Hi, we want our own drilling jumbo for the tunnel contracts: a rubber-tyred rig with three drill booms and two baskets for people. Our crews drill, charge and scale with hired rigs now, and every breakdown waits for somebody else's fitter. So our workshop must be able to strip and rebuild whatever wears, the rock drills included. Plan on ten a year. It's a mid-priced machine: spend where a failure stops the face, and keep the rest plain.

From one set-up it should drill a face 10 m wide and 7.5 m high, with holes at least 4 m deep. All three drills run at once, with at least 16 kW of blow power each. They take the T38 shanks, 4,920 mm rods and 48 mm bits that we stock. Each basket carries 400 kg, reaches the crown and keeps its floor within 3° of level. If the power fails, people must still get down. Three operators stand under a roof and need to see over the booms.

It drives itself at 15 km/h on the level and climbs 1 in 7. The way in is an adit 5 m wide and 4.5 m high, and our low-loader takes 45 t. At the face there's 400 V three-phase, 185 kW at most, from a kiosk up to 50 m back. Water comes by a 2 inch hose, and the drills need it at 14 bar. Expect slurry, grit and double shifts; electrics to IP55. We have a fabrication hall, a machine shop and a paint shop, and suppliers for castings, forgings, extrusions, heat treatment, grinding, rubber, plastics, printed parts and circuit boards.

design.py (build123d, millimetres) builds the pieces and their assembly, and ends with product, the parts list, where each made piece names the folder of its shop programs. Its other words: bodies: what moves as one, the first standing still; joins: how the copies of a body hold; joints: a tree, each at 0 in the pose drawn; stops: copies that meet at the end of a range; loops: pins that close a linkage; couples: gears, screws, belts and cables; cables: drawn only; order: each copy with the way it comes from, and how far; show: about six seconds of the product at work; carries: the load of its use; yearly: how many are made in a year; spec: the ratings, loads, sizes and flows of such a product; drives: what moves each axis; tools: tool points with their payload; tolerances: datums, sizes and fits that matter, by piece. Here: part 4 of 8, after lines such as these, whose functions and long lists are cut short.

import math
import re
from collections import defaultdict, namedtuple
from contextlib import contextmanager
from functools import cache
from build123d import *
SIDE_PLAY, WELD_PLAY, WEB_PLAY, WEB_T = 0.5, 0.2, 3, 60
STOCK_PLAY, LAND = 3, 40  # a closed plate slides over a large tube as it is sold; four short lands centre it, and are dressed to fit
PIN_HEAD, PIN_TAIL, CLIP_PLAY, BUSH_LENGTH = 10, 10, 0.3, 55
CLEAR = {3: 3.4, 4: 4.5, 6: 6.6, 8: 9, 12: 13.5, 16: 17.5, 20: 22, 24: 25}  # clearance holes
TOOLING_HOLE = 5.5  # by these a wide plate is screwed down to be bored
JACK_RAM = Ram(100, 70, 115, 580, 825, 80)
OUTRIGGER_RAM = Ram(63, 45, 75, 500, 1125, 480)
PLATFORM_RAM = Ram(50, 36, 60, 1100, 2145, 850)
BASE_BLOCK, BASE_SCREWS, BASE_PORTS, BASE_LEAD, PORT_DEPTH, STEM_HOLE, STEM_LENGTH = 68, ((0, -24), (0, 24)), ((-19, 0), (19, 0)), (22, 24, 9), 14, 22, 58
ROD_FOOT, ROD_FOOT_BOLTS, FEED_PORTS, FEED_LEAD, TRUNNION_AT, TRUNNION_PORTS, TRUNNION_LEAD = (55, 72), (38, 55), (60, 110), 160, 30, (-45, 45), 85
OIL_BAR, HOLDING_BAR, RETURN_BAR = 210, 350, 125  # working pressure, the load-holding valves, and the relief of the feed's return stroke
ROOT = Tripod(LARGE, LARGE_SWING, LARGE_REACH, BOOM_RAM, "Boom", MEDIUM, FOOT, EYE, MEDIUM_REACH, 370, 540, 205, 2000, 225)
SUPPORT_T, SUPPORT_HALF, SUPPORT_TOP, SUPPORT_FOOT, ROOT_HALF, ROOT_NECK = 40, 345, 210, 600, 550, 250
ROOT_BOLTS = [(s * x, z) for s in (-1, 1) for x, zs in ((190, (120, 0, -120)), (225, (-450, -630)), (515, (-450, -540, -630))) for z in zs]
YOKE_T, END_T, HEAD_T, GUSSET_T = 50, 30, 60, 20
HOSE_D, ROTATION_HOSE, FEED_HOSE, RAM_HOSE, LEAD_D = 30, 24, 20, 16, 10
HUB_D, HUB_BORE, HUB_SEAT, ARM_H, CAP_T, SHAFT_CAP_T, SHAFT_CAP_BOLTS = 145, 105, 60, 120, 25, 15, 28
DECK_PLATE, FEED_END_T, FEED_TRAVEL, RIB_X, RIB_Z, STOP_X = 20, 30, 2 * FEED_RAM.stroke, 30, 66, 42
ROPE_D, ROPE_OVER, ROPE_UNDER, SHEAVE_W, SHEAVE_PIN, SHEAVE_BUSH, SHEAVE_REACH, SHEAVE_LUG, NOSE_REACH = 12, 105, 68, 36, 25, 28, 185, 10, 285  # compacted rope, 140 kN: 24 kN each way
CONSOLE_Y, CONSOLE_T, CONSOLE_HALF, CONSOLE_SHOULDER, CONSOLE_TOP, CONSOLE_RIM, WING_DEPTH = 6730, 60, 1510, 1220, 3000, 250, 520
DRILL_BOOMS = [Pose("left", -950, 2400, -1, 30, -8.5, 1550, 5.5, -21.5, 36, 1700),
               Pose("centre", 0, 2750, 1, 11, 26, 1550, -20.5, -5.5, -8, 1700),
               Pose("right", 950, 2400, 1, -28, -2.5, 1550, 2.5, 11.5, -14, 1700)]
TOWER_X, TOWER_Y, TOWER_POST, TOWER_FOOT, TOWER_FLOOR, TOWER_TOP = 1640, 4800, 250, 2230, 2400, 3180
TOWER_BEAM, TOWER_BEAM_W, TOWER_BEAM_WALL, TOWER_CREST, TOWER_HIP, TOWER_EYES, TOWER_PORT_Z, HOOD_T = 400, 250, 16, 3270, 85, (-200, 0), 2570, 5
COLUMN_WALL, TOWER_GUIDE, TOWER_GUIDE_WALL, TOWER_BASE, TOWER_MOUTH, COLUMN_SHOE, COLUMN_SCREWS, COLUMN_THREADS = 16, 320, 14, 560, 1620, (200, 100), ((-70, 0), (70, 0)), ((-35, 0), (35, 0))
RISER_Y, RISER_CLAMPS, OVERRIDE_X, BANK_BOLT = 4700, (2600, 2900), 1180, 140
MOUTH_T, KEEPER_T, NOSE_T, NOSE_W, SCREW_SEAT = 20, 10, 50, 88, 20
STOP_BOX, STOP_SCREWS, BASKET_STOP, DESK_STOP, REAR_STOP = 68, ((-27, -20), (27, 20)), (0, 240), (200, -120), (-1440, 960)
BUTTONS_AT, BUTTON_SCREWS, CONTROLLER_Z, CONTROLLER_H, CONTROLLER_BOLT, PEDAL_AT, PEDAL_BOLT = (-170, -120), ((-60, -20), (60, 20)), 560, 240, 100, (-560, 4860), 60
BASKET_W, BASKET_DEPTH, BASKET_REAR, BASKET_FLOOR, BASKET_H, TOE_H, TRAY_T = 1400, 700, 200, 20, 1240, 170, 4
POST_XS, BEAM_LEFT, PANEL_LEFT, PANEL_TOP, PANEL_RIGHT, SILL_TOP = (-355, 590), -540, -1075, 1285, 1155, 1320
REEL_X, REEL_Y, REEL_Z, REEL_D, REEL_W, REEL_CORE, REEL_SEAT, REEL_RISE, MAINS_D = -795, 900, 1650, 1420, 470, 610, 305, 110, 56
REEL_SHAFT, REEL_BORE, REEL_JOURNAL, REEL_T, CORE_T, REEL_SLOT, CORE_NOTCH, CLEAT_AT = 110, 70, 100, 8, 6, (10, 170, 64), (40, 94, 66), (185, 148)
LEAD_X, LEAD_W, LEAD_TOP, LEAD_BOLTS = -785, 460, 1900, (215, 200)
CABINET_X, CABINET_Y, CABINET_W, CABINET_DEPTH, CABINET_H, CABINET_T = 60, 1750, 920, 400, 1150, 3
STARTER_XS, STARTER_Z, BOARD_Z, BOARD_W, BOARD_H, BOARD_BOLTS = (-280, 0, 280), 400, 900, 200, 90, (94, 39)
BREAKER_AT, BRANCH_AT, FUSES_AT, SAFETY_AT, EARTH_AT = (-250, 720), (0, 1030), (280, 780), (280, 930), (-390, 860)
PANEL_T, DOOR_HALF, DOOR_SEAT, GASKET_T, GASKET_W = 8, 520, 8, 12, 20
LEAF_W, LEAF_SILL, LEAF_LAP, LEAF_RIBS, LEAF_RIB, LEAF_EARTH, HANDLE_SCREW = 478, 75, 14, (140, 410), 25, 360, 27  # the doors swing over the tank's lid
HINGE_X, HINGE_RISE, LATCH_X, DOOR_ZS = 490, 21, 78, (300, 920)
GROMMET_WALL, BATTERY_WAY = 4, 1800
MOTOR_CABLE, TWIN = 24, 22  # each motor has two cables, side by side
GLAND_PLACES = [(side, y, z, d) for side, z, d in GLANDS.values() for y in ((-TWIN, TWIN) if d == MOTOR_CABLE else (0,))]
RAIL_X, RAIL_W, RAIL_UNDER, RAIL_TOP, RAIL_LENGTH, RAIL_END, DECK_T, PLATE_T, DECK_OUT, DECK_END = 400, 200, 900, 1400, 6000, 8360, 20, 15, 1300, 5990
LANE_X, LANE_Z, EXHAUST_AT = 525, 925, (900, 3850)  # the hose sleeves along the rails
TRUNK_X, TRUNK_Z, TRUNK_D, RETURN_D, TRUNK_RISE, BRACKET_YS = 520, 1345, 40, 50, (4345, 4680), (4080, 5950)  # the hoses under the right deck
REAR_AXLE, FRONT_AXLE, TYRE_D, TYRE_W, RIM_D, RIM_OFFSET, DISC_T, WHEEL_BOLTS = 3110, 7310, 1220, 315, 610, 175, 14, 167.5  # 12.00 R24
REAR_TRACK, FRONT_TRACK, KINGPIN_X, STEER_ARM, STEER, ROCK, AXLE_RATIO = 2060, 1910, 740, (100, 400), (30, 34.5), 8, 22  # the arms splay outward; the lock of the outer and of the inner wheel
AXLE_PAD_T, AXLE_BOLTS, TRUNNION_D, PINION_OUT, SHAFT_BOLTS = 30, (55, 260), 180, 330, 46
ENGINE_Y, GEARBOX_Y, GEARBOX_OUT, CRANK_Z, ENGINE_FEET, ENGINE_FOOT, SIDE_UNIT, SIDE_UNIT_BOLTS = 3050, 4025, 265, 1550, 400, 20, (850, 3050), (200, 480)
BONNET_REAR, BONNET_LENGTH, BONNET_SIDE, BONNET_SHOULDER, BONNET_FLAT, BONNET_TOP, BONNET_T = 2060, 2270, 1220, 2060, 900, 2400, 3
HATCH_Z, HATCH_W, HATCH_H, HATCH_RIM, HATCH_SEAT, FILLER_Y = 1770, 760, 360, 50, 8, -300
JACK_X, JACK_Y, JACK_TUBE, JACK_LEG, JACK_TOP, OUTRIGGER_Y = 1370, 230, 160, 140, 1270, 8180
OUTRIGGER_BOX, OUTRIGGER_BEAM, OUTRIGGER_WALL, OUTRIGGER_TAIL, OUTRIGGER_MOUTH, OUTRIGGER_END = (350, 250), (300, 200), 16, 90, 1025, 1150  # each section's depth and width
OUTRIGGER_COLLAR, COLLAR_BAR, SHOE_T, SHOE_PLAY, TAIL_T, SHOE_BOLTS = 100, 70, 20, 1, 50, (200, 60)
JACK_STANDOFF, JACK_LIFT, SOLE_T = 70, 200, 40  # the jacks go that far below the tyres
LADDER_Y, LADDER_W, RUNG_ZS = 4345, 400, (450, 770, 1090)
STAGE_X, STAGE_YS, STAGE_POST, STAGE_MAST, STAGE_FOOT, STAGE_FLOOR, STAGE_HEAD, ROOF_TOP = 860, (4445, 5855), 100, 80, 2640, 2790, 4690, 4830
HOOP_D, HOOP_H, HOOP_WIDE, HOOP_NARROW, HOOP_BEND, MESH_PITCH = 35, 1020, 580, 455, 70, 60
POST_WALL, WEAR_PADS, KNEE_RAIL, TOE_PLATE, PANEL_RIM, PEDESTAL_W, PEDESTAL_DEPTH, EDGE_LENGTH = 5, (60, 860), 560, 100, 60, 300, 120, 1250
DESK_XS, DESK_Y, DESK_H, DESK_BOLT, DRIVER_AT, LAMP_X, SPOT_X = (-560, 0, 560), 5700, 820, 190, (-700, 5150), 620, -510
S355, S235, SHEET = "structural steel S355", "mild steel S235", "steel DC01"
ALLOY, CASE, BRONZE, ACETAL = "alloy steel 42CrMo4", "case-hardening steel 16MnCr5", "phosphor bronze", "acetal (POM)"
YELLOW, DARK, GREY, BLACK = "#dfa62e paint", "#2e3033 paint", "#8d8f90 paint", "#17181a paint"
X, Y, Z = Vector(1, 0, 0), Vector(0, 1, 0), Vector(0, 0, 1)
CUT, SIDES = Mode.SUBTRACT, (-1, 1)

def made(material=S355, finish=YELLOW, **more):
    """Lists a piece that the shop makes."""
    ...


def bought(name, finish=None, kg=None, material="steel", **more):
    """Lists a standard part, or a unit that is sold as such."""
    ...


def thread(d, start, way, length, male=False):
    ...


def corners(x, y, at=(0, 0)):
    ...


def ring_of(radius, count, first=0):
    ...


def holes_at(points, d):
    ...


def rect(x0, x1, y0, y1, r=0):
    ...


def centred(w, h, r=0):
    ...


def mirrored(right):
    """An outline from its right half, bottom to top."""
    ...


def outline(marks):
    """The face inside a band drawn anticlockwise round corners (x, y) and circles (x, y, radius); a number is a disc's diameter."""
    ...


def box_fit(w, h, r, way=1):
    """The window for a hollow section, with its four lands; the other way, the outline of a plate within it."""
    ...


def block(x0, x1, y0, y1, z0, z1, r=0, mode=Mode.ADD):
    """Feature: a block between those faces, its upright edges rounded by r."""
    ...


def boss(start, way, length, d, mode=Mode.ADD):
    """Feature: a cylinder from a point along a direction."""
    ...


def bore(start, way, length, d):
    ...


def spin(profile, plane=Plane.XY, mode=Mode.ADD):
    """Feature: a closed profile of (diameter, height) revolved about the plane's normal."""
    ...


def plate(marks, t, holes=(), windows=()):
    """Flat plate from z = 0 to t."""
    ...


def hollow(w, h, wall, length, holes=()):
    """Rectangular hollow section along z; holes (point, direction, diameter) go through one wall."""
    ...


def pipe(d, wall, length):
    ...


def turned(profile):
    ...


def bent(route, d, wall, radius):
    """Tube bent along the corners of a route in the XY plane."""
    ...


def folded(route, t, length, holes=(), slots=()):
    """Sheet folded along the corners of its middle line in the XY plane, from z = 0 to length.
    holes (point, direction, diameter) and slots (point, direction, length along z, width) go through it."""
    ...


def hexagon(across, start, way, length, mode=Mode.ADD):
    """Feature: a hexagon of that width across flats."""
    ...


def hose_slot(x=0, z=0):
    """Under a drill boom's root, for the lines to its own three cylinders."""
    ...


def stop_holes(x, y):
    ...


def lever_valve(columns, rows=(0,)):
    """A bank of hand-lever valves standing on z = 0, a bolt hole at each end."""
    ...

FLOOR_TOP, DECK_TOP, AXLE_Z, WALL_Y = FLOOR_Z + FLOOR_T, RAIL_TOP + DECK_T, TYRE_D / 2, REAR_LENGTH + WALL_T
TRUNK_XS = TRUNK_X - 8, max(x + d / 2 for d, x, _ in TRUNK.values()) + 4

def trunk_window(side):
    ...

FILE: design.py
@made(S235, DARK)
def make_reel_core():
    """The cable's inner end slants in through a notch in its rim."""
    first, last, deep = CORE_NOTCH
    with BuildPart() as part:
        add(pipe(REEL_CORE, CORE_T, REEL_W - 2 * REEL_T))
        extrude(outline([(0, 0), *[ring_of(REEL_CORE, 1, angle)[0] for angle in (first, last)]]), deep, dir=Z, mode=CUT)
    return part.part


@bought("cable cleat for 56 mm, with its screws, on a weld plate", "zinc steel", 0.5)
def make_cable_cleat():
    with BuildPart() as part:
        block(-45, 45, -31, 40, -20, 20)
        bore((0, 0, -20), Z, 40, MAINS_D)
    return part.part


@made()
def make_reel_shaft():
    """The cable enters by the slot, and runs along the bore to the slip ring."""
    shoulder, end, seat, (first, last, wide) = REEL_SEAT - 50, REEL_SEAT + 40, REEL_JOURNAL - 0.04, REEL_SLOT
    half = [(REEL_BORE, end), (seat - 2, end), (seat, end - 1), (seat, shoulder), (REEL_SHAFT, shoulder)]
    with BuildPart() as part:
        spin([(d, -z) for d, z in half] + half[::-1])
        extrude(Plane((0, 0, 0), x_dir=Z, z_dir=X) * outline(rect(first, last, -wide / 2, wide / 2, 10)), REEL_SHAFT, dir=X, mode=CUT)
    return part.part


@bought("trailing cable 4 x 150 mm2, 1 kV, 60 m, as wound", "#6c777c rubber", 400, "rubber CR")
def make_wound_cable():
    turns = [MAINS_D * (k - 3.5) for k in range(8)]
    crest = [(d, z + dz) for z in turns for d, dz in ((950, -MAINS_D / 2), (990, -14), (990, 14))]
    return turned([(REEL_CORE, turns[0] - MAINS_D / 2), *crest, (950, turns[-1] + MAINS_D / 2), (REEL_CORE, turns[-1] + MAINS_D / 2)])


@made()
def make_reel_post():
    return hollow(100, 250, 8, REEL_Z - REEL_RISE - DECK_PLATE - FLOOR_TOP)


@made()
def make_reel_post_cap():
    return plate(centred(100, 330, 12), DECK_PLATE, [(0, s * 145, 16) for s in SIDES])


def reel_unit_case():
    """A footed case along z, y up, with the bearings of one end of the reel."""
    with BuildPart() as part:
        block(-165, 165, -REEL_RISE, 20 - REEL_RISE, -45, 45)
        block(-70, 70, -REEL_RISE, 0, -45, 45)
        spin([(0, -45), (210, -45), (210, 110), (160, 120), (160, 230), (0, 230)])
        spin([(0, -45), (130, -45), (130, 45), (150, 45), (150, 70), (0, 70)], mode=CUT)
        for side in SIDES:
            bore((side * 145, -REEL_RISE, 0), Y, 20, CLEAR[16])
    return part.part


def reel_unit_hub():
    return turned([(REEL_JOURNAL, -50), (129.9, -50), (129.9, 45.1), (149.8, 45.1), (149.8, 69.9), (REEL_BORE, 69.9), (REEL_BORE, 42), (REEL_JOURNAL, 42)])


REEL_DRIVE, SLIP_RING = "hydraulic gear motor 1,200 Nm, 12 rpm, hollow shaft with clamp collar, brake and encoder", "slip ring 4 x 400 A, 1 kV, fed through its hollow hub, with its own bearings and clamp collar"


@bought(REEL_DRIVE, DARK, 32)
def make_reel_drive_case():
    return reel_unit_case()


@bought(REEL_DRIVE, "steel", 4)
def make_reel_drive_hub():
    return reel_unit_hub()


@bought(SLIP_RING, DARK, 22)
def make_slip_ring_case():
    return reel_unit_case()


@bought(SLIP_RING, "steel", 4)
def make_slip_ring_hub():
    return reel_unit_hub()


LEAD_Z = (SILL_TOP + LEAD_TOP) / 2


@made()
def make_fairlead_frame():
    half = (LEAD_TOP - SILL_TOP) / 2
    return plate(centred(LEAD_W, 2 * half), 15, holes_at(corners(*LEAD_BOLTS), 8), [rect(30 - LEAD_W / 2, LEAD_W / 2 - 30, 25 - half, half - 60, 8)])


FAIRLEAD = "cable fairlead with two side rollers and a sill roller"


@bought(FAIRLEAD, DARK, 14)
def make_fairlead():
    with BuildPart() as part:
        for side in SIDES:
            block(side * 215 - 15, side * 215 + 15, -270, 240, 0, 8)
            for y in (-270, 225):
                block(min(side * 130, side * 230), max(side * 130, side * 230), y, y + 15, 0, 85)
            boss((side * 160, -255, 45), Y, 480, 66)
        block(-230, 230, 225, 240, 0, 85)
        boss((-160, -222, 45), X, 320, 20)
        for p in corners(*LEAD_BOLTS):
            bore((*p, 0), Z, 8, CLEAR[8])
    return part.part


@bought(FAIRLEAD, "chrome", 2)
def make_fairlead_roller():
    return pipe(56, 18, 252)


@made()
def make_cabinet_shelf():
    return plate(rect(-500, 620, 1450, WALL_Y), DECK_T)


CREAM, EARTH = "#e2b95c paint", "#7fb428 plastic"
PANEL_TO_DOOR = CABINET_DEPTH - CABINET_T / 2 - PANEL_T + CABINET_T + DOOR_SEAT


@made(SHEET, CREAM)
def make_cabinet():
    x, y = CABINET_W / 2, CABINET_DEPTH / 2
    return folded([(-x, -y), (-x, y), (x, y), (x, -y)], CABINET_T, CABINET_H, [((side * x, v, z), X, d + 2 * GROMMET_WALL) for side, v, z, d in GLAND_PLACES])


@made(SHEET, CREAM)
def make_cabinet_roof():
    return plate(centred(CABINET_W + 20, CABINET_DEPTH + 40, 8), CABINET_T)


@made(S235, CREAM)
def make_mounting_panel():
    holes = [(u, STARTER_Z + s * 180, 6) for u in STARTER_XS for s in SIDES] + [(u + s * 85, z, 6) for u, z in (BREAKER_AT, BRANCH_AT, FUSES_AT, SAFETY_AT) for s in SIDES]
    return plate(rect(30 - CABINET_W / 2, CABINET_W / 2 - 30, 180, CABINET_H - 50, 10), PANEL_T, holes + holes_at(corners(*BOARD_BOLTS, (0, BOARD_Z)), 3))


LEAF_X, LEAF_Z = (LEAF_W + 3) / 2, (LEAF_SILL + CABINET_H - 3) / 2


def door_way(inset, x=0):
    """A door's outline with its middle at x, or one that much smaller all round."""
    half = LEAF_W - LEAF_X - inset
    return rect(x - half, x + half, LEAF_SILL + inset, 2 * LEAF_Z - LEAF_SILL - inset, 10)


@made(SHEET, CREAM)
def make_door_frame():
    return plate(rect(-DOOR_HALF, DOOR_HALF, 0, CABINET_H), CABINET_T, windows=[door_way(LEAF_LAP + GASKET_W + 6, s * LEAF_X) for s in SIDES])


@made(S235, CREAM)
def make_door_seat():
    """The latches hold the doors hard against it, which squeezes the gaskets by a third."""
    return plate(rect(-LEAF_W, LEAF_W, 0, CABINET_H), DOOR_SEAT, windows=[door_way(LEAF_LAP, s * LEAF_X) for s in SIDES])


@bought("door gasket, self-adhesive closed-cell EPDM foam 20 x 12", "black rubber", 0.1, "EPDM foam")
def make_door_gasket():
    return plate(door_way(LEAF_LAP + 2), GASKET_T, windows=[door_way(LEAF_LAP + 2 + GASKET_W)])


def door_leaf(side, holes=()):
    return plate(door_way(0, side * LEAF_X), CABINET_T, [*[(side * LATCH_X, z, 15) for z in DOOR_ZS], *holes])


HANDLE_SCREWS = [(-HANDLE_SCREW, 0), (HANDLE_SCREW, 0)]


@made(SHEET, CREAM)
def make_cabinet_door():
    return door_leaf(-1, [(*BREAKER_AT, 35), *[(BREAKER_AT[0] + x, BREAKER_AT[1], 4) for x, _ in HANDLE_SCREWS]])


@made(SHEET, CREAM)
def make_fuse_door():
    return door_leaf(1)


@made(S235, CREAM)
def make_door_rib():
    return hollow(LEAF_RIB, LEAF_RIB, 2, 2 * (LEAF_Z - LEAF_SILL - 50))


DOOR_HINGE = "weld-on cabinet hinge 80 mm, with a 90 degree stop"


@bought(DOOR_HINGE, CREAM, 0.3)
def make_hinge_base():
    with BuildPart() as part:
        block(-10, 30, -HINGE_RISE, -15, -40, 40)
        boss((0, 0, -40), Z, 80, 9.9)
        for z in (-40, 20.2):
            extrude(Pos(0, 0, z) * outline([(-10, -15), (10, -15), (0, 0, 10)]), 19.8, dir=Z)
    return part.part


@bought(DOOR_HINGE, CREAM, 0.2)
def make_hinge_strap():
    with BuildPart() as part:
        Cylinder(10, 40)
        block(-60, 0, -10, -4, -20, 20)
        block(0, 15, 0, 14, -20, 20)  # the stop
        Cylinder(5, 40, mode=CUT)
    return part.part


DOOR_LATCH = "quarter-turn cabinet latch with a square key, spring detent and O-ring, for welding behind the door"


@bought(DOOR_LATCH, "zinc steel", 0.09)
def make_latch_case():
    return turned([(14, 0), (40, 0), (40, -10), (14, -10), (14, -7), (20, -7), (20, -3), (14, -3)])


@bought(DOOR_LATCH, "zinc steel", 0.06)
def make_latch_cam():
    grip = -DOOR_SEAT - CABINET_T
    with BuildPart() as part:
        spin([(0, CABINET_T), (13.9, CABINET_T), (13.9, -3), (19.8, -3), (19.8, -6.9), (13.9, -6.9), (13.9, grip), (0, grip)])
        block(-4, 4, -4, 4, 0, CABINET_T + 8)
        extrude(Pos(0, 0, grip) * outline([(0, 0, 12), (36, 0, 8)]), 4, dir=-Z)
    return part.part


@bought("earth stud M8 x 20 for welding, with nut and washers", "zinc steel", 0.015)
def make_earth_stud():
    return turned([(0, 0), (16, 0), (16, 12), (8, 12), (8, 20), (0, 20)])


def grommet(d):
    hole = d + 2 * GROMMET_WALL
    face = CABINET_T / 2
    return turned([(d, 5), (hole + 4, 5), (hole + 8, face), (hole, face), (hole, -face), (hole + 1.6, -face), (hole - 2, -4.5), (d, -4.5)])


def grommet_name(d):
    return f"sealing grommet with cable grip, IP67, for a cable of {d} in a hole of {d + 2 * GROMMET_WALL} in 3 mm sheet"


@bought(grommet_name(10), "black rubber", material="rubber EPDM")
def make_grommet_10():
    return grommet(10)


@bought(grommet_name(20), "black rubber", material="rubber EPDM")
def make_grommet_20():
    return grommet(20)


@bought(grommet_name(MOTOR_CABLE), "black rubber", material="rubber EPDM")
def make_grommet_24():
    return grommet(MOTOR_CABLE)


@bought(grommet_name(32), "black rubber", material="rubber EPDM")
def make_grommet_32():
    return grommet(32)


@bought(grommet_name(MAINS_D), "black rubber", material="rubber EPDM")
def make_grommet_56():
    return grommet(MAINS_D)


UNIT_FOOT = 4


@bought("star-delta starter 400 V 55 kW with 125 A fuses and an overload relay with remote reset, 24 V coils", "grey plastic", 9, "PA6")
def make_motor_starter():
    with BuildPart() as part:
        block(-120, 120, -195, 195, 0, UNIT_FOOT, 6)
        for x in (-80, 0, 80):
            block(x - 36, x + 36, -20, 150, 0, 130, 4)
        block(-80, 80, -150, -40, 0, 100, 4)
        for side in SIDES:
            bore((0, side * 180, 0), Z, UNIT_FOOT, CLEAR[6])
    return part.part


def rail_unit(high, deep, shaft=0):
    with BuildPart() as part:
        block(-95, 95, -30, 30, 0, UNIT_FOOT, 5)
        block(-70, 70, -high / 2, high / 2, 0, deep, 4)
        block(-20, 20, -15, 15, deep, deep + 20, 4)  # its switch
        if shaft:
            boss((0, 0, 0), Z, shaft, 10)
        for side in SIDES:
            bore((side * 85, 0, 0), Z, UNIT_FOOT, CLEAR[6])
    return part.part


@bought("main circuit breaker, 3 poles, 400 V 400 A, with earth terminal, earth-fault trip and a shaft to the door", "grey plastic", 6, "PA6")
def make_main_breaker():
    return rail_unit(200, 110, PANEL_TO_DOOR + 15)


@bought("door-coupling rotary handle for a 10 mm shaft, IP65; it frees the door only when off", "red plastic", 0.3, "PA6")
def make_breaker_handle():
    with BuildPart() as part:
        boss((0, 0, 0), Z, 20, 70)
        block(-12, 12, -90, 30, 20, 45, 10)
        bore((0, 0, 0), Z, 14, 14)
        for p in HANDLE_SCREWS:
            bore((*p, 0), Z, 4, CLEAR[4])
            bore((*p, 4), Z, 16, 9)
    return part.part


@bought("branch circuit breakers 400 V: 25 A water pump and 16 A compressor, each with a contactor of 24 V coil; 6 A charger", "grey plastic", 2, "PA6")
def make_branch_breakers():
    return rail_unit(90, 70)


@bought("fuse block 24 V with main switch: 6 A safety relay and board, 20 A controllers, 5 A fan, 40 A lamps", "grey plastic", 0.6, "PA6")
def make_fuse_block():
    return rail_unit(90, 70)


@bought("safety relay 24 V, two channels, monitored manual reset, three 6 A contacts, with a safety-edge input", "#e8c020 plastic", 0.5, "PA6")
def make_safety_relay():
    return rail_unit(100, 110)


@made("FR4", "green")
def make_interlock_board():
    return plate(centred(BOARD_W, BOARD_H), 1.6, holes_at(corners(*BOARD_BOLTS), 3.2))


@bought("brass spacer, male and female, M3, 12 long", "brass", 0.003, "brass", threads=[thread(3, (0, 0, 0), -Z, 5, True), thread(3, (0, 0, 12), -Z, 8)])
def make_board_spacer():
    with BuildPart() as part:
        hexagon(5.5, (0, 0, 0), Z, 12)
        boss((0, 0, 0), -Z, 5, 3)
        bore((0, 0, 12), -Z, 8, 3)
    return part.part


# ================================================================ chassis, console and jacks

@made()
def make_chassis_rail():
    return hollow(RAIL_W, RAIL_TOP - RAIL_UNDER, 20, RAIL_LENGTH)


@made()
def make_rail_nose():
    """What the rail lacks beyond a stock length"""
    return hollow(RAIL_W, RAIL_TOP - RAIL_UNDER, 20, RAIL_END - WALL_Y - RAIL_LENGTH)


@made()
def make_cross_member():
    return hollow(400, 400, 16, 2 * RAIL_X - RAIL_W)


@made()
def make_front_plate():
    return plate(rect(-RAIL_X - 130, RAIL_X + 130, RAIL_UNDER - 30, RAIL_TOP + 30, 30), SUPPORT_T, [(0, 1150, 90)])


@made()
def make_tower_beam():
    bolts = [((TOWER_BEAM_W / 2, 0, OVERRIDE_X - RAIL_X - RAIL_W / 2 + s * BANK_BOLT), -X, 12) for s in SIDES]
    return hollow(TOWER_BEAM_W, TOWER_BEAM, TOWER_BEAM_WALL, TOWER_X - TOWER_GUIDE / 2 - RAIL_X - RAIL_W / 2, bolts)


PANEL_LENGTH = BONNET_LENGTH / 2
PANEL_BOLTS = 120, PANEL_LENGTH - 120
BONNET_BOLTS = [BONNET_REAR + k * PANEL_LENGTH + y for k in (0, 1) for y in PANEL_BOLTS]


@made()
def make_side_deck():
    holes = [(BONNET_SIDE + 45, y, 12) for y in BONNET_BOLTS] + [(STAGE_X, y, 80) for y in STAGE_YS] + [(*EXHAUST_AT, 100)]
    holes += [(RAIL_X + 140, y, 16) for y in (ENGINE_Y - ENGINE_FEET, ENGINE_Y + ENGINE_FEET, GEARBOX_Y)] + holes_at(corners(*SIDE_UNIT_BOLTS, SIDE_UNIT), 12)
    return plate(rect(RAIL_X - RAIL_W / 2 + 20, DECK_OUT, WALL_Y, DECK_END), DECK_T, holes, [rect(*TRUNK_XS, *TRUNK_RISE, 12)])


@made()
def make_deck_bracket():
    inner = RAIL_X + RAIL_W / 2
    return plate([(inner, RAIL_UNDER + 60), (DECK_OUT, RAIL_TOP - 60), (DECK_OUT, RAIL_TOP), (inner, RAIL_TOP)], PLATE_T, windows=[trunk_window(1)])


@made()
def make_ladder_string():
    return plate(rect(DECK_OUT - 120, DECK_OUT, RUNG_ZS[0] - 50, RAIL_TOP), PLATE_T)


@made(S235)
def make_ladder_rung():
    return hollow(100, 40, 4, LADDER_W)


SIDE_ROOT = DRILL_BOOMS[0].z


@made()
def make_console_plate():
    feet, shoulder = SIDE_ROOT - ROOT.below, SIDE_ROOT + CONSOLE_RIM
    edge = [(RAIL_X + 200, RAIL_TOP), (CONSOLE_HALF, feet - 150), (CONSOLE_HALF, feet + 150), (CONSOLE_SHOULDER, feet + 340), (CONSOLE_SHOULDER, shoulder), (RAIL_X + 250, shoulder), (RAIL_X + 60, CONSOLE_TOP)]
    return plate(mirrored(edge), CONSOLE_T, [(p.x + x, p.z + z, 24) for p in DRILL_BOOMS for x, z in ROOT_BOLTS], [hose_slot(p.x, p.z) for p in DRILL_BOOMS])


@made()
def make_console_web():
    face = CONSOLE_Y - CONSOLE_T
    return plate([(DECK_END + 10, RAIL_TOP), (face, RAIL_TOP), (face, CONSOLE_TOP - 30), (face - 150, CONSOLE_TOP - 30), (DECK_END + 10, 2000)], CONSOLE_T)


def console_wing(half):
    return plate([(0, -WING_DEPTH), (half - RAIL_X - 60, -60), (half - RAIL_X - 60, 0), (0, 0)], SUPPORT_T)


@made()
def make_console_wing():
    """Behind a side boom's root."""
    return console_wing(CONSOLE_SHOULDER)


@made()
def make_console_foot_wing():
    """Behind the feet of its cylinders."""
    return console_wing(CONSOLE_HALF)


@made()
def make_console_tie():
    """Between the webs, in line with a pair of wings."""
    half = RAIL_X - CONSOLE_T / 2
    return plate(rect(-half, half, -WING_DEPTH, 0), SUPPORT_T, [(0, 50 - WING_DEPTH / 2, 260)])


@made()
def make_jack_tube():
    return hollow(JACK_TUBE, JACK_TUBE, 8, JACK_TOP - FLOOR_TOP)


@made(S355, GREY)
def make_jack_leg():
    return hollow(JACK_LEG, JACK_LEG, 10, JACK_RAM.closed - 10)


@made(S355, GREY)
def make_jack_foot():
    return plate(centred(JACK_LEG, JACK_LEG, 15), CAP_T, [(0, 0, CLEAR[24])])


@made(S355, GREY)
def make_jack_sole():
    """The rod's nut lies sunk in it."""
    return plate(centred(JACK_TUBE, JACK_TUBE, 20), SOLE_T, [(0, 0, 60)])


@made()
def make_outrigger_box():
    """Its depth lies along x. The cylinder's pin passes both walls; its fittings and lead pass the rear one."""
    wall = lambda x, side, d: ((x, side * OUTRIGGER_BOX[1] / 2, TRUNNION_AT), -Y * side, d)
    holes = [wall(0, side, SHEAVE_PIN) for side in SIDES] + [wall(x, 1, STEM_HOLE) for x in (*TRUNNION_PORTS, TRUNNION_LEAD)]
    return hollow(*OUTRIGGER_BOX, OUTRIGGER_WALL, OUTRIGGER_MOUTH - CAP_T, holes)


def round_section(section, more, r):
    return centred(section[0] + more, section[1] + more, r)


SHOE_BACK = OUTRIGGER_BEAM[0] / 2 + SHOE_PLAY + SHOE_T
SHOE_SCREWS = [(SHOE_BACK - SHOE_T / 2, side * SHOE_BOLTS[1]) for side in SIDES]


@made()
def make_outrigger_collar():
    """Welded on the box's mouth, it takes the beam's prying through a shoe above and one below."""
    with BuildPart() as part:
        add(plate(centred(2 * (SHOE_BACK + COLLAR_BAR), OUTRIGGER_BOX[1] + 70, 40), OUTRIGGER_COLLAR, windows=[centred(2 * SHOE_BACK, OUTRIGGER_BEAM[1] + 2 * STOCK_PLAY, 2)]))
        for p in corners(*SHOE_BOLTS):
            bore((*p, OUTRIGGER_COLLAR), -Z, 32, 12)
    return part.part


@made(BRONZE, "bronze")
def make_outrigger_shoe():
    """Two screws hold it on its keeper."""
    with BuildPart() as part:
        add(plate(centred(SHOE_T, OUTRIGGER_BEAM[1]), OUTRIGGER_COLLAR - 1))
        for _, y in SHOE_SCREWS:
            bore((0, y, OUTRIGGER_COLLAR - 1), -Z, 22, 6)
    return part.part


@made()
def make_shoe_keeper():
    x, y = SHOE_BOLTS
    return plate(rect(SHOE_BACK - SHOE_T + 2, x + 20, -y - 25, y + 25, 8), KEEPER_T, [(x, side * y, CLEAR[12]) for side in SIDES] + holes_at(SHOE_SCREWS, CLEAR[6]))


@made()
def make_outrigger_belt():
    """Rings the box where the beam's tail bears when it is run out."""
    return plate(round_section(OUTRIGGER_BOX, 100, 40), TAIL_T, windows=[box_fit(*OUTRIGGER_BOX, 1.5 * OUTRIGGER_WALL)])


@made(S355, DARK)
def make_outrigger_beam():
    return hollow(*OUTRIGGER_BEAM, OUTRIGGER_WALL, OUTRIGGER_END - OUTRIGGER_TAIL - TAIL_T)


@made(S355, DARK)
def make_outrigger_tail():
    """Closes the beam's tail and bears in the box; it slides only with the jack up."""
    return plate(centred(OUTRIGGER_BOX[0] - 2 * OUTRIGGER_WALL - STOCK_PLAY, OUTRIGGER_BEAM[1], 6), TAIL_T, [(0, 0, OUTRIGGER_RAM.tube + 10)])


@made()
def make_outrigger_plate():
    return plate(round_section(OUTRIGGER_BOX, -4, 22), CAP_T)


@made()
def make_outrigger_end():
    return plate(round_section(OUTRIGGER_BEAM, 24, 20), CAP_T, [(0, 0, CLEAR[24])])


@made()
def make_jack_web():
    """A pair holds the jack off the outrigger's end, which leaves room for the rod's nut."""
    return plate(rect(0, JACK_STANDOFF, -OUTRIGGER_BEAM[0] / 2, OUTRIGGER_BEAM[0] / 2), GUSSET_T)


# ================================================================ engine, axles and wheels

@made(S235)
def make_bonnet_panel():
    foot = DECK_TOP + BONNET_T / 2
    route = [(BONNET_SIDE + 80, foot), (BONNET_SIDE, foot), (BONNET_SIDE, BONNET_SHOULDER), (BONNET_FLAT, BONNET_TOP), (0, BONNET_TOP)]
    hatch = [((BONNET_SIDE, HATCH_Z, PANEL_LENGTH / 2), X, HATCH_W, HATCH_H)]
    return folded(route, BONNET_T, PANEL_LENGTH, [((BONNET_SIDE + 45, foot, y), Y, CLEAR[12]) for y in PANEL_BOLTS], hatch)


HATCH_SCREWS = corners((HATCH_W + HATCH_RIM) / 2, (HATCH_H + HATCH_RIM) / 2)


@made(S235)
def make_hatch_seat():
    return plate(centred(HATCH_W + 2 * HATCH_RIM, HATCH_H + 2 * HATCH_RIM, 20), HATCH_SEAT, holes_at(HATCH_SCREWS, 8), [centred(HATCH_W, HATCH_H, 20)])


@made(S235)
def make_service_hatch():
    """Comes off by hand, for the fuel filler, the battery's isolator and the engine's daily service."""
    vents = [rect(10 - HATCH_W / 2, HATCH_W / 2 - 10, z - 15, z + 15, 10) for z in range(-140, 141, 70)]
    return plate(centred(HATCH_W + 2 * HATCH_RIM, HATCH_H + 2 * HATCH_RIM, 20), BONNET_T, holes_at(HATCH_SCREWS, CLEAR[8]), vents)


@bought("wing screw DIN 316 M8 x 10, with a captive spring washer", "zinc steel", 0.02, threads=[thread(8, (0, 0, 0), -Z, 10, True)])
def make_wing_screw():
    with BuildPart() as part:
        spin([(0, -10), (8, -10), (8, 0), (16, 0), (12, 9), (0, 9)])
        extrude(Plane.XZ * outline([(13, 13, 6), (-13, 13, 6), (0, 4, 3)]), 1.5, dir=Y, both=True)
    return part.part


@made(S235)
def make_bulkhead():
    edge = [(BONNET_SIDE - 4, DECK_TOP), (BONNET_SIDE - 4, BONNET_SHOULDER - 2), (BONNET_FLAT - 6, BONNET_TOP - BONNET_T / 2)]
    vents = [rect(x - half, x + half, z, z + 70, 30) for x, half, top in ((0, 420, 2250), (-640, 160, 2250), (640, 160, 2250), (-1040, 130, 2000), (1040, 130, 2000)) for z in range(1650, top, 120)]  # the outer ones draw air past the cabinet
    return plate(mirrored(edge), BONNET_T, [(-SIDE_UNIT[0], BATTERY_WAY, 32 + 2 * GROMMET_WALL)], vents)


def engine_feet(ys):
    """Feature: feet that reach over both rails to the decks."""
    for y in ys:
        block(-RAIL_X - 175, RAIL_X + 175, y - 45, y + 45, DECK_TOP, DECK_TOP + ENGINE_FOOT, 15)
        for side in SIDES:
            bore((side * (RAIL_X + 140), y, DECK_TOP), Z, ENGINE_FOOT, CLEAR[16])


ENGINE_FACE = GEARBOX_Y - 425
ENGINE = "traction pack: six-cylinder turbo diesel motor 170 kW, 847 Nm, radiator, exhaust scrubber, alternator, hydraulic pump, torque converter, 4-speed powershift transmission with speed encoder"


@bought(ENGINE, "#4a4d52 paint", 900, "cast iron")
def make_diesel_engine():
    with BuildPart() as part:
        block(-200, 200, ENGINE_Y - 480, ENGINE_Y + 400, 1130, 1400, 40)  # sump
        block(-260, 260, ENGINE_Y - 550, ENGINE_Y + 450, 1380, 2000, 40)
        block(-150, 150, ENGINE_Y - 520, ENGINE_Y + 420, 2000, 2160, 50)  # rocker cover
        block(-450, 450, ENGINE_Y - 880, ENGINE_Y - 740, 1480, 2280, 20)  # radiator
        boss((0, ENGINE_Y - 760, 1850), Y, 230, 560)
        boss((340, ENGINE_Y - 400, 1950), Y, 750, 220)
        boss((0, ENGINE_FACE, CRANK_Z), -Y, 120, 520)
        engine_feet([ENGINE_Y - ENGINE_FEET, ENGINE_Y + ENGINE_FEET])
    return part.part


def flange_threads(y, way):
    return [thread(12, (u, y, v), way, 22) for u, v in corners(SHAFT_BOLTS, SHAFT_BOLTS)]


def drive_flange(y, way, length):
    """Feature: a propeller shaft's flange, its face at y, its shaft that way."""
    boss((0, y, 0), way, 25, 165)
    boss((0, y, 0), way, length, 80)
    for u, v in corners(SHAFT_BOLTS, SHAFT_BOLTS):
        bore((u, y, v), way, 22, 12)


@bought(ENGINE, "#4a4d52 paint", 500, "cast iron")
def make_transmission():
    with BuildPart() as part:
        boss((0, ENGINE_FACE, CRANK_Z), Y, 20, 520)
        boss((0, ENGINE_FACE, CRANK_Z), Y, 240, 420)
        block(-250, 250, GEARBOX_Y - 200, GEARBOX_Y + 200, 450, 1850, 60)
        boss((0, GEARBOX_Y - GEARBOX_OUT + 25.2, AXLE_Z), Y, 2 * (GEARBOX_OUT - 25.2), 150)
        engine_feet([GEARBOX_Y])
        bore((0, GEARBOX_Y - GEARBOX_OUT, AXLE_Z), Y, 2 * GEARBOX_OUT, 80.2)
    return part.part


@bought(ENGINE, "steel", 24, threads=[t for s in SIDES for t in flange_threads(s * GEARBOX_OUT, -Y * s)])
def make_transmission_output():
    with BuildPart() as part:
        for side in SIDES:
            drive_flange(side * GEARBOX_OUT, -Y * side, GEARBOX_OUT)
    return part.part


def propeller_shaft(length):
    half = [(0, 0), (165, 0), (165, 14), (84, 14), (84, 70), (104, 80), (104, 130), (90, 140)]
    with BuildPart() as part:
        spin(half + [(d, length - z) for d, z in reversed(half)])
        for p in corners(SHAFT_BOLTS, SHAFT_BOLTS):
            bore((*p, 0), Z, 14, CLEAR[12])
            bore((*p, length), -Z, 14, CLEAR[12])
    return part.part


@bought("propeller shaft 320, 6 kNm", DARK, 18)
def make_rear_propeller_shaft():
    return propeller_shaft(GEARBOX_Y - GEARBOX_OUT - REAR_AXLE - PINION_OUT)


@bought("propeller shaft 2690, 6 kNm", DARK, 55)
def make_front_propeller_shaft():
    return propeller_shaft(FRONT_AXLE - PINION_OUT - GEARBOX_Y - GEARBOX_OUT)


def side_unit(height, way):
    """Its filler or its switch points that way, to the rear hatch."""
    with BuildPart() as part:
        block(-220, 220, -510, 510, 0, 10, 20)
        block(-210, 210, -440, 440, 0, height, 40)
        boss((math.copysign(170, way.X), FILLER_Y, height - 60), way, 150, 70)
        for p in corners(*SIDE_UNIT_BOLTS):
            bore((*p, 0), Z, 10, CLEAR[12])
    return part.part


@bought("diesel tank 150 l, filled", DARK, 170)
def make_fuel_tank():
    return side_unit(430, X + Z)


@bought("battery box 24 V 125 Ah, two batteries, with isolator, 63 A fuse and 400 V charger", BLACK, 110)
def make_battery_box():
    return side_unit(280, Z - X * 2)


@made()
def make_axle_pad():
    return plate(centred(RAIL_W, 2 * AXLE_BOLTS[1] + 140, 15), AXLE_PAD_T, holes_at(corners(*AXLE_BOLTS), 20))


PAD_RISE = RAIL_UNDER - AXLE_PAD_T - AXLE_Z


@made(S355, DARK)
def make_hanger_foot():
    return plate(centred(2 * RAIL_X + RAIL_W, 110, 15), AXLE_PAD_T, [(i * RAIL_X + j * AXLE_BOLTS[0], 0, CLEAR[20]) for i, j in corners(1, 1)])


@made(S355, DARK)
def make_axle_hanger():
    top = PAD_RISE - AXLE_PAD_T
    return plate([(0, 0, 140), (290, top), (-290, top)], SUPPORT_T, [(0, 0, TRUNNION_D), *holes_at(corners(125, 70, (0, 110)), TOOLING_HOLE)])


FRONT_UNIT = "rigid planetary drive axle, 30 t, with wet disc brakes, spring parking brake and wheel encoders"
REAR_UNIT = "oscillating planetary drive axle, 12 t, with wet disc brakes, steering cylinder, tie rod and encoders"
FRONT_HUB_X, REAR_HUB_X = FRONT_TRACK / 2 - DISC_T, REAR_TRACK / 2 + RIM_OFFSET - DISC_T


def spindle(x, way):
    """Feature: the stub on which a hub turns; x is the hub's flange."""
    spin([(0, -200), (160, -200), (160, 20), (190, 20), (190, 50), (0, 50)], Plane((x, 0, 0), z_dir=way))


@bought(FRONT_UNIT, DARK, 1150, "ductile iron")
def make_front_axle():
    with BuildPart() as part:
        half = [(0, -FRONT_HUB_X + 160.2), (380, -FRONT_HUB_X + 160.2), (380, -640), (240, -600), (240, -260), (430, -120)]
        spin(half + [(d, -z) for d, z in reversed(half)], Plane.YZ)
        boss((0, 0, 0), -Y, PINION_OUT - 25.2, 220)
        for side in SIDES:
            spindle(side * FRONT_HUB_X, X * side)
            block(side * RAIL_X - 80, side * RAIL_X + 80, -150, 150, 0, PAD_RISE, 20)
            block(side * RAIL_X - 95, side * RAIL_X + 95, -300, 300, PAD_RISE - AXLE_PAD_T, PAD_RISE, 20)
            for p in corners(*AXLE_BOLTS, (side * RAIL_X, 0)):
                bore((*p, PAD_RISE), -Z, AXLE_PAD_T, CLEAR[20])
        bore((0, 0, 0), -Y, PINION_OUT, 80.2)
        bore((-FRONT_TRACK, 0, 0), X, 2 * FRONT_TRACK, 64)
    return part.part


def wheel_hub():
    with BuildPart() as part:
        spin([(160.2, -160), (300, -160), (300, -45), (385, -45), (385, 0), (280.6, 0), (280.6, 110), (240, 140), (0, 140), (0, 50.2), (190.2, 50.2), (190.2, 19.8), (160.2, 19.8)])
        for p in ring_of(WHEEL_BOLTS, 10):
            bore((*p, 0), -Z, 45, 20)
    return part.part


HUB_THREADS = [thread(20, (*p, 0), -Z, 45) for p in ring_of(WHEEL_BOLTS, 10)]


@bought(FRONT_UNIT, DARK, 160, "ductile iron", threads=HUB_THREADS)
def make_front_hub():
    with BuildPart() as part:
        add(wheel_hub())
        boss((0, 0, 60), -Z, FRONT_HUB_X + 59, 60)  # half shaft
    return part.part


@bought(FRONT_UNIT, "steel", 15, threads=flange_threads(-PINION_OUT, Y))
def make_front_pinion():
    with BuildPart() as part:
        drive_flange(-PINION_OUT, Y, PINION_OUT - 31)
    return part.part


@bought(REAR_UNIT, DARK, 110, "ductile iron", threads=HUB_THREADS)
def make_rear_hub():
    return wheel_hub()


@bought(REAR_UNIT, DARK, 560, "ductile iron")
def make_rear_axle():
    inside, tip = AXLE_BOLTS[1] - SUPPORT_T / 2 - SIDE_PLAY, 460
    stop = (PAD_RISE - tip * math.sin(math.radians(ROCK))) / math.cos(math.radians(ROCK))
    with BuildPart() as part:
        half = [(0, 130 - KINGPIN_X), (200, 130 - KINGPIN_X), (200, -240), (400, -110)]
        spin(half + [(d, -z) for d, z in reversed(half)], Plane.YZ)
        boss((0, -inside, 0), Y, 2 * inside, 240)
        boss((0, -inside - 50, 0), Y, 2 * inside + 100, TRUNNION_D - 0.3)
        bore((0, inside + 50, 0), -Y, 60, 80.2)
        for side in SIDES:
            block(side * (tip - 40) - 40, side * (tip - 40) + 40, -50, 50, 0, stop)  # rocking stop
            block(side * (KINGPIN_X - 160) - 35, side * (KINGPIN_X - 160) + 35, -60, 60, -180, 180)
            for z in (-180, 130):
                extrude(Pos(side * KINGPIN_X, 0, z) * outline([(-side * 150, 0, 40), (0, 0, 58)]), 50, dir=Z)
            boss((side * KINGPIN_X, 0, -180), Z, 360, 59.9)
    return part.part


@bought(REAR_UNIT, "steel", 6, threads=flange_threads(PINION_OUT, -Y))
def make_rear_pinion():
    with BuildPart() as part:
        drive_flange(PINION_OUT, -Y, 90)
    return part.part


@bought(REAR_UNIT, DARK, 70, "ductile iron")
def make_steering_knuckle():
    hub = REAR_HUB_X - KINGPIN_X
    with BuildPart() as part:
        Cylinder(60, 259.6)
        boss((0, 0, 0), X, hub - 160.2, 110)
        boss((100, 0, 0), X, hub - 260.2, 240)
        spindle(hub, X)
        extrude(outline([(STEER_ARM[0], -STEER_ARM[1], 30), (0, 0, 45)]), 15, dir=Z, both=True)
        bore((0, 0, -130), Z, 260, 60)
        bore((STEER_ARM[0], -STEER_ARM[1], -15), Z, 30, 30)
    return part.part


@bought(REAR_UNIT, DARK, 18)
def make_tie_rod():
    half = KINGPIN_X + STEER_ARM[0]
    with BuildPart() as part:
        boss((-half, 0, 40), X, 2 * half, 40)
        for side in SIDES:
            spin([(0, -25), (44, -25), (44, -15.2), (29.9, -15.2), (29.9, 15.2), (56, 15.2), (56, 65), (0, 65)], Plane((side * half, 0, 0)))
    return part.part


WHEEL = "disc wheel 8.5-24 with tyre 12.00 R24"


@bought(WHEEL, YELLOW, 62)
def make_wheel_rim():
    disc = RIM_OFFSET - DISC_T
    with BuildPart() as part:
        spin([(281, disc), (420, disc), (RIM_D - 30, 80), (RIM_D - 16, 80), (RIM_D - 16, -120), (RIM_D + 70, -120), (RIM_D + 70, -108), (RIM_D, -108), (RIM_D, 108), (RIM_D + 70, 108), (RIM_D + 70, 120),
              (RIM_D - 16, 120), (RIM_D - 30, 98), (430, RIM_OFFSET), (281, RIM_OFFSET)])
        for p in ring_of(WHEEL_BOLTS, 10):
            bore((*p, disc), Z, DISC_T, CLEAR[20])
    return part.part

@bought(WHEEL, "#55565a rubber", 88, "rubber NR")
def make_tyre():
    half = [(RIM_D, 108), (RIM_D + 72, 108), (800, 145), (950, TYRE_W / 2), (1120, 152), (TYRE_D - 24, 135), (TYRE_D, 60)]
    with BuildPart() as part:
        spin([(d, -z) for d, z in half] + half[::-1])
        grooves = [Rot(0, 0, 18 * k + 4.5 * side) * Pos(TYRE_D / 2, 0, side * 95) * Rot(side * 35, 0, 0) * Solid.make_box(56, 42, 210, Plane((-28, -21, -105))) for k in range(20) for side in SIDES]
        add(grooves, mode=CUT)  # chevron tread
    return part.part


# ================================================================ operator platform

STAGE_SPAN, STAGE_DEPTH = 2 * STAGE_X - STAGE_POST, STAGE_YS[1] - STAGE_YS[0] - STAGE_POST


@made(S355, DARK)
def make_platform_mast():
    return hollow(STAGE_MAST, STAGE_MAST, 5, PLATFORM_RAM.closed - 20)


@made(S235)
def make_platform_post():
    return hollow(STAGE_POST, STAGE_POST, POST_WALL, STAGE_HEAD - STAGE_FOOT, [(way * STAGE_POST / 2 + Z * z, -way, CLEAR[24]) for way in (X, Y) for z in WEAR_PADS])


@bought("adjustable wear pad: an acetal-faced M24 plug with lock nut, in a boss for welding", YELLOW, 0.25)
def make_wear_pad():
    """Set to the mast once the platform is on."""
    with BuildPart() as part:
        boss((0, 0, 0), Z, 12, 42)
        hexagon(32, (0, 0, 12), Z, 8)
        boss((0, 0, 0), -Z, (STAGE_POST - STAGE_MAST) / 2 - SHOE_PLAY, 24)
    return part.part


@made()
def make_post_cap():
    return plate(centred(STAGE_POST, STAGE_POST, 7), CAP_T, [(0, 0, CLEAR[24])])


@made(S235)
def make_floor_beam():
    return hollow(70, 100, 5, STAGE_SPAN)


@made(S235)
def make_floor_side_beam():
    return hollow(70, 100, 5, STAGE_DEPTH)


@made(S235)
def make_platform_floor():
    x, y, middle = STAGE_SPAN / 2 - 2, STAGE_DEPTH / 2 - 2, sum(STAGE_YS) / 2
    long, short = PEDESTAL_W / 2 - 10, PEDESTAL_DEPTH / 2 - 10
    ways = [rect(u - long, u + long, DESK_Y - middle - short, DESK_Y - middle + short, 10) for u in DESK_XS]
    ways.append(rect(DRIVER_AT[0] - short, DRIVER_AT[0] + short, DRIVER_AT[1] - middle - long, DRIVER_AT[1] - middle + long, 10))
    pedal = [(PEDAL_AT[0] + s * PEDAL_BOLT, PEDAL_AT[1] - middle, 8) for s in SIDES]
    return plate(mirrored([(x, -y - STAGE_POST), (x, -y), (x + STAGE_POST, -y), (x + STAGE_POST, y), (x, y), (x, y + STAGE_POST)]), 6, pedal, ways)


@bought("pressure-sensitive safety edge 25 x 30 x 1250, self-adhesive", "black rubber", 0.6, "rubber EPDM")
def make_safety_edge():
    return plate([(-12.5, 0), (0, -17.5, 12.5), (12.5, 0)], EDGE_LENGTH)


@made(S235)
def make_roof_beam():
    holes = [((0, -25, STAGE_SPAN / 2 + s * LAMP_X), Y, 8) for s in SIDES] + [((-35, 0, STAGE_SPAN / 2 + SPOT_X), X, 8)]
    return hollow(70, 50, 8, STAGE_SPAN, holes)


@made(S235)
def make_platform_roof():
    eave = STAGE_HEAD + CAP_T + 2
    half = [(STAGE_X + STAGE_POST / 2, eave), (STAGE_SPAN / 2 - 10, eave), (STAGE_SPAN / 2 - 110, ROOF_TOP - 2)]
    return folded([(-x, z) for x, z in half] + half[::-1], 4, STAGE_DEPTH + 2 * STAGE_POST, [((s * STAGE_X, eave, y - STAGE_YS[0] + STAGE_POST / 2), Y, 60) for s in SIDES for y in STAGE_YS])


@made(S235)
def make_roof_fascia():
    return plate(mirrored([(STAGE_SPAN / 2 - 14, STAGE_HEAD), (STAGE_SPAN / 2 - 14, STAGE_HEAD + CAP_T), (STAGE_SPAN / 2 - 116, ROOF_TOP - 4)]), 6)


def hoop(width):
    return bent([(-width / 2, 0), (-width / 2, HOOP_H), (width / 2, HOOP_H), (width / 2, 0)], HOOP_D, 3, HOOP_BEND)


@made(S235)
def make_wide_rail_hoop():
    return hoop(HOOP_WIDE)


@made(S235)
def make_narrow_rail_hoop():
    return hoop(HOOP_NARROW)


def guard_panel(width):
    """Toe plate and knee rail of a hoop, in one."""
    return plate(rect(-width / 2 - 10, width / 2 + 10, 0, KNEE_RAIL, 8), TRAY_T, windows=[rect(HOOP_D - width / 2, width / 2 - HOOP_D, TOE_PLATE, KNEE_RAIL - PANEL_RIM, 20)])


@made(S235)
def make_wide_guard_panel():
    return guard_panel(HOOP_WIDE)


@made(S235)
def make_narrow_guard_panel():
    return guard_panel(HOOP_NARROW)


def wire_mesh(width):
    columns, rows = round(width / MESH_PITCH), HOOP_H // MESH_PITCH - 1
    with BuildPart() as part:
        with BuildSketch():
            Rectangle(width + 5, rows * MESH_PITCH + 5, align=(Align.CENTER, Align.MIN))
            with Locations((0, (rows * MESH_PITCH + 5) / 2)), GridLocations(width / columns, MESH_PITCH, columns, rows):
                Rectangle(width / columns - 5, MESH_PITCH - 5, mode=CUT)
        extrude(amount=5)
    return part.part


@bought("welded wire mesh 60 x 60 x 5, cut 585 x 965", YELLOW, 3)
def make_wide_mesh():
    return wire_mesh(HOOP_WIDE)


@bought("welded wire mesh 60 x 60 x 5, cut 460 x 965", YELLOW, 2.4)
def make_narrow_mesh():
    return wire_mesh(HOOP_NARROW)


@made(S235)
def make_desk_pedestal():
    return hollow(PEDESTAL_W, PEDESTAL_DEPTH, 5, DESK_H, [((s * CONTROLLER_BOLT, -PEDESTAL_DEPTH / 2, CONTROLLER_Z), Y, 6) for s in SIDES])


@made(S235)
def make_desk_top():
    holes = [(-DESK_BOLT, 0, 12), (DESK_BOLT, 0, 12), *stop_holes(*DESK_STOP), *[(BUTTONS_AT[0] + u, BUTTONS_AT[1] + v, 4) for u, v in BUTTON_SCREWS]]
    return plate(rect(-265, 265, -160, 90, 25), PLATE_T, holes, [centred(PEDESTAL_W - 20, PEDESTAL_DEPTH - 20, 10)])


@bought("mobile machine controller 24 V, IP67, with 24 encoder inputs and 32 proportional valve outputs", DARK, 2.2, "aluminium")
def make_boom_controller():
    with BuildPart() as part:
        block(-CONTROLLER_BOLT - 12, CONTROLLER_BOLT + 12, -40, 40, 0, UNIT_FOOT, 6)
        block(-85, 85, -CONTROLLER_H / 2, CONTROLLER_H / 2, 0, 50, 10)
        for side in SIDES:
            bore((side * CONTROLLER_BOLT, 0, 0), Z, UNIT_FOOT, CLEAR[6])
    return part.part


@bought("power brake valve with pedal, two circuits", DARK, 4.5)
def make_brake_pedal():
    with BuildPart() as part:
        block(-PEDAL_BOLT - 15, PEDAL_BOLT + 15, -25, 25, 0, 8, 8)
        block(-35, 35, -20, 80, 0, 70, 8)
        extrude(Plane.YZ * outline([(-130, 30, 6), (20, 60, 6), (70, 130, 6)]), 42, dir=X, both=True)
        for side in SIDES:
            bore((side * PEDAL_BOLT, 0, 0), Z, 8, CLEAR[8])
    return part.part


@bought("proportional valve bank, 12 sections with 24 V solenoids and hand levers, 250 bar, with relief valve, anti-jamming, pressure gauges, a drain port and a second inlet behind a check valve", DARK, 42)
def make_drill_valve_bank():
    return lever_valve(6, (-35, 35))


@bought("driver's valve bank: steering wheel on an orbital valve, starter key, 12 hand levers for gears, parking brake, jacks, outriggers, platform, reel and the changeover to the drill booms", DARK, 48)
def make_driving_valve_bank():
    column = Plane((-250, -40, 270), x_dir=Y, z_dir=Z * 2 - X)
    with BuildPart() as part:
        add(lever_valve(6, (-35, 35)))
        boss(column.origin + column.z_dir * 20, -column.z_dir, 275, 40)
        boss(column.origin - Y * 145, Y, 290, 16)
        spin([(276, -12), (320, -12), (328, 0), (320, 12), (276, 12), (268, 0)], column)
    return part.part


@bought("floodlight 24 V 200 W with yoke, M8 stud", "#30343c paint", 4.5, "aluminium", threads=[thread(8, (0, 0, 0), -Z, 10, True)])
def make_floodlight():
    with BuildPart() as part:
        boss((0, 0, 0), -Z, 10, 8)
        block(-155, 155, -20, 20, 0, 8)
        for side in SIDES:
            block(side * 150 - 5, side * 150 + 5, -20, 20, 0, 130)
        extrude(Plane.YZ * outline([(-60, 75, 20), (60, 35, 10), (60, 195, 10), (-60, 155, 20)]), 146, dir=X, both=True)
    return part.part


@bought("round work lamp 24 V 55 W, M8 stud", "#d5dade paint", 0.8, "aluminium", threads=[thread(8, (0, 0, 0), -Z, 10, True)])
def make_spot_lamp():
    return turned([(0, -10), (8, -10), (8, 0), (24, 0), (50, 6), (110, 50), (110, 75), (96, 75), (90, 66), (0, 72)])

# ================================================================ how it goes together

Body = namedtuple("Body", "name at")
CARRIER = Body("carrier", Location())
places, bodies = defaultdict(list), defaultdict(list, carrier=[])
joins, joints, stops, loops, couples, drives, cables, tools, flows, steps = [], [], [], [], [], [], [], [], [], [[]]


def flat(x, y, z, turn=0):
    """Place of a plate that lies level, or of a section that stands."""
    return Pos(x, y, z) * Rot(0, 0, turn)


def toward(way, x=0, y=0, z=0, x_dir=None):
    """Place of a piece whose z points that way."""
    return Plane((x, y, z), x_dir=x_dir or (Y if abs(way.X) > 0.5 else X), z_dir=way).location


def facing(x, y, z):
    """Place of a plate drawn as seen from behind; its thickness runs rearward from y."""
    return toward(-Y, x, y, z)


def along(x, y, z):
    """Place of a plate drawn as seen from the right; its thickness runs to the right from x."""
    return toward(X, x, y, z)


def ahead(x, y, z):
    """Place of a piece that runs forward, its y up."""
    return toward(Y, x, y, z, -X)


def upright(side, y, t):
    """Place of a plate drawn as seen from behind, for the right side, with its middle at y; on the left it is turned round."""
    return toward(-Y * side, 0, y + side * t / 2, 0, X * side)


def spot(at, *p):
    return list((at * Pos(*p)).position)


def heading(at, way):
    return list((at * Pos(way)).position - at.position)


def step(copies, at, way, travel, then=None):
    """Seen from its place outward, a piece goes that way, and then by a further move, or a tuple of them, if its way is not straight."""
    route = {"path": [[v * travel for v in heading(at, way)], *map(list, then if isinstance(then, tuple) else [then])]} if then else {"from": heading(at, way), "travel": travel}
    steps[-1].append({"put": copies, **(route if any("put" in s for s in steps[-1]) else {})})


def copy_of(name, body, at):
    places[name].append(body.at * at)
    bodies[body.name].append(f"{name}-{len(places[name])}")
    return bodies[body.name][-1]


def put(name, body, at, way=None, travel=300, weld=(), then=None, **held):
    """One copy on a body. It comes from that way, or else along its own z; weld, press and snap name what it is joined to."""
    copy = copy_of(name, body, at)
    step([copy], body.at if way else body.at * at, way or Z, travel, then)
    joins.extend([copy, other, how] for how, others in {"weld": weld, **held}.items() for other in ([others] if isinstance(others, str) else others))
    return copy


def wind(name, body, at):
    """A spiral ring or a cable that is wound into its place."""
    steps[-1].append({"put": [copy_of(name, body, at)], "in_place": "wound"})


def unit(parts, at, way, travel=300, then=None):
    """The parts (name, body, place) of a bought unit, fitted in one step."""
    copies = [copy_of(*part) for part in parts]
    step(copies, at, way, travel, then)
    return copies


def screws(name, body, face, points, travel=100, then=None):
    return unit([(name, body, face * Pos(*p)) for p in points], body.at * face, Z, travel, then)


def screws_round(name, body, face, points, travel):
    """Screws round a shaft or a boom: each comes in from its own side."""
    for p in points:
        screws(name, body, face, [p], travel, Vector(heading(body.at * face, Vector(p).normalized())) * 120)


@contextmanager
def aside(name, at, way, travel, then=None):
    """A group that is built aside, then brought in from that way."""
    steps.append([])
    yield
    group = {"group": name, "steps": steps.pop()}
    steps[-1].append(group)
    step(["@" + name], at, way, travel, then)


def joint(name, kind, on, at, way, value=0, span=None, **more):
    """A hinge or slide at a place on a body, and the body that it moves; value is where it stands, span its whole range."""
    base = on.at * at
    joints.append({"name": name, "type": kind, "on": on.name, "moves": name, "at": spot(base, 0, 0, 0), "axis": heading(base, way),
                   **({"range": [round(v - value, 3) for v in span]} if span else {}), **more})
    return Body(name, base * (Pos(way * value) if kind == "slide" else Location((0, 0, 0), tuple(way), value)))


def drive(body, by, rated, speed, peak=None, **more):
    """A hydraulic drive is rated at the working pressure; at its peak the relief valve opens."""
    rated, peak = (float(f"{v:.3g}") for v in (rated, peak or 1.15 * rated))
    drives.append({"joint": body.name, "by": list(by[:2]), "rated": rated, "peak": peak, "speed": speed, "brake": True, **more})


def hose(d, *marks, finish="black rubber"):
    """A hose, rope or cable. Each body is followed by its points; a point may carry its direction."""
    points = []
    for mark in marks:
        if isinstance(mark, Body):
            body = mark
        else:
            points.append((body.name, spot(body.at, *mark[:3]), heading(body.at, mark[3].normalized()) if len(mark) > 3 else None))
    chord = lambda k: (Vector(points[min(k + 1, len(points) - 1)][1]) - Vector(points[max(k - 1, 0)][1])).normalized()
    cables.append({"d": d, "finish": finish, "through": [[name, at, way or [round(v, 4) for v in chord(k)]] for k, (name, at, way) in enumerate(points)]})


def within(body, frame):
    """The same body, for points that are given in another frame."""
    return Body(body.name, body.at * frame)


def strand(marks, u, v=0, hand=1):
    """One line's way in a bundle, mirrored for the left hand. Each body is followed by its stations: a point, the bundle's direction, and its across if that is not x.
    The line lies u across."""
    def station(x, y, z, way, across=X):
        way = way.normalized()
        across = (across - way * across.dot(way)).normalized()
        at = Vector(x, y, z) + across * u + across.cross(way) * v
        return hand * at.X, at.Y, at.Z, Vector(hand * way.X, way.Y, way.Z)
    return [mark if isinstance(mark, Body) else station(*mark) for mark in marks]


def twin_hose(*marks, hand=1):
    """The two lines of a built-in cylinder, as far apart as its ports."""
    for u, _ in BASE_PORTS:
        hose(RAM_HOSE, *strand(marks, u, 0, hand))


def push(ram):
    return OIL_BAR / 10 * math.pi * ram.bore ** 2 / 4


def pull(ram):
    return OIL_BAR / 10 * math.pi * (ram.bore ** 2 - ram.rod ** 2) / 4


def end_stops(body, copies):
    span = next(j["range"] for j in joints if j["name"] == body.name)
    stops.extend({"joint": body.name, "at": end, "between": list(copies[:2])} for end in span)


def pin(name, d, length, body, middle, way, turned_to=None):
    """A headed pin centred on a place, its head on that side, and its retaining ring; gives the face of the head."""
    seat = middle * toward(way, x_dir=turned_to) * Pos(0, 0, length / 2)
    put(name, body, seat, travel=length + 30)
    wind(f"Retaining ring {d}", body, seat * Pos(0, 0, -length - CLIP_PLAY) * Rot(180, 0, 0))
    return seat * Pos(0, 0, PIN_HEAD)


def lock_bolt(pivot, body, head):
    put({8: "Bolt M8x25", 12: "Bolt M12x30"}[pivot.lock], body, head * Pos(pivot.lock_at, 0, 0), travel=35)


def nut(body, face, then=None):
    put("Nut M24", body, face, travel=35, then=then)


def cylinder_base(body, face, then=None):
    """The screws and fittings of a built-in cylinder, through the cap on which it stands."""
    screws("Screw M12x55", body, face * Pos(0, 0, CAP_T), BASE_SCREWS, 60, then)
    screws("Port stem", body, face, BASE_PORTS, 40, then)
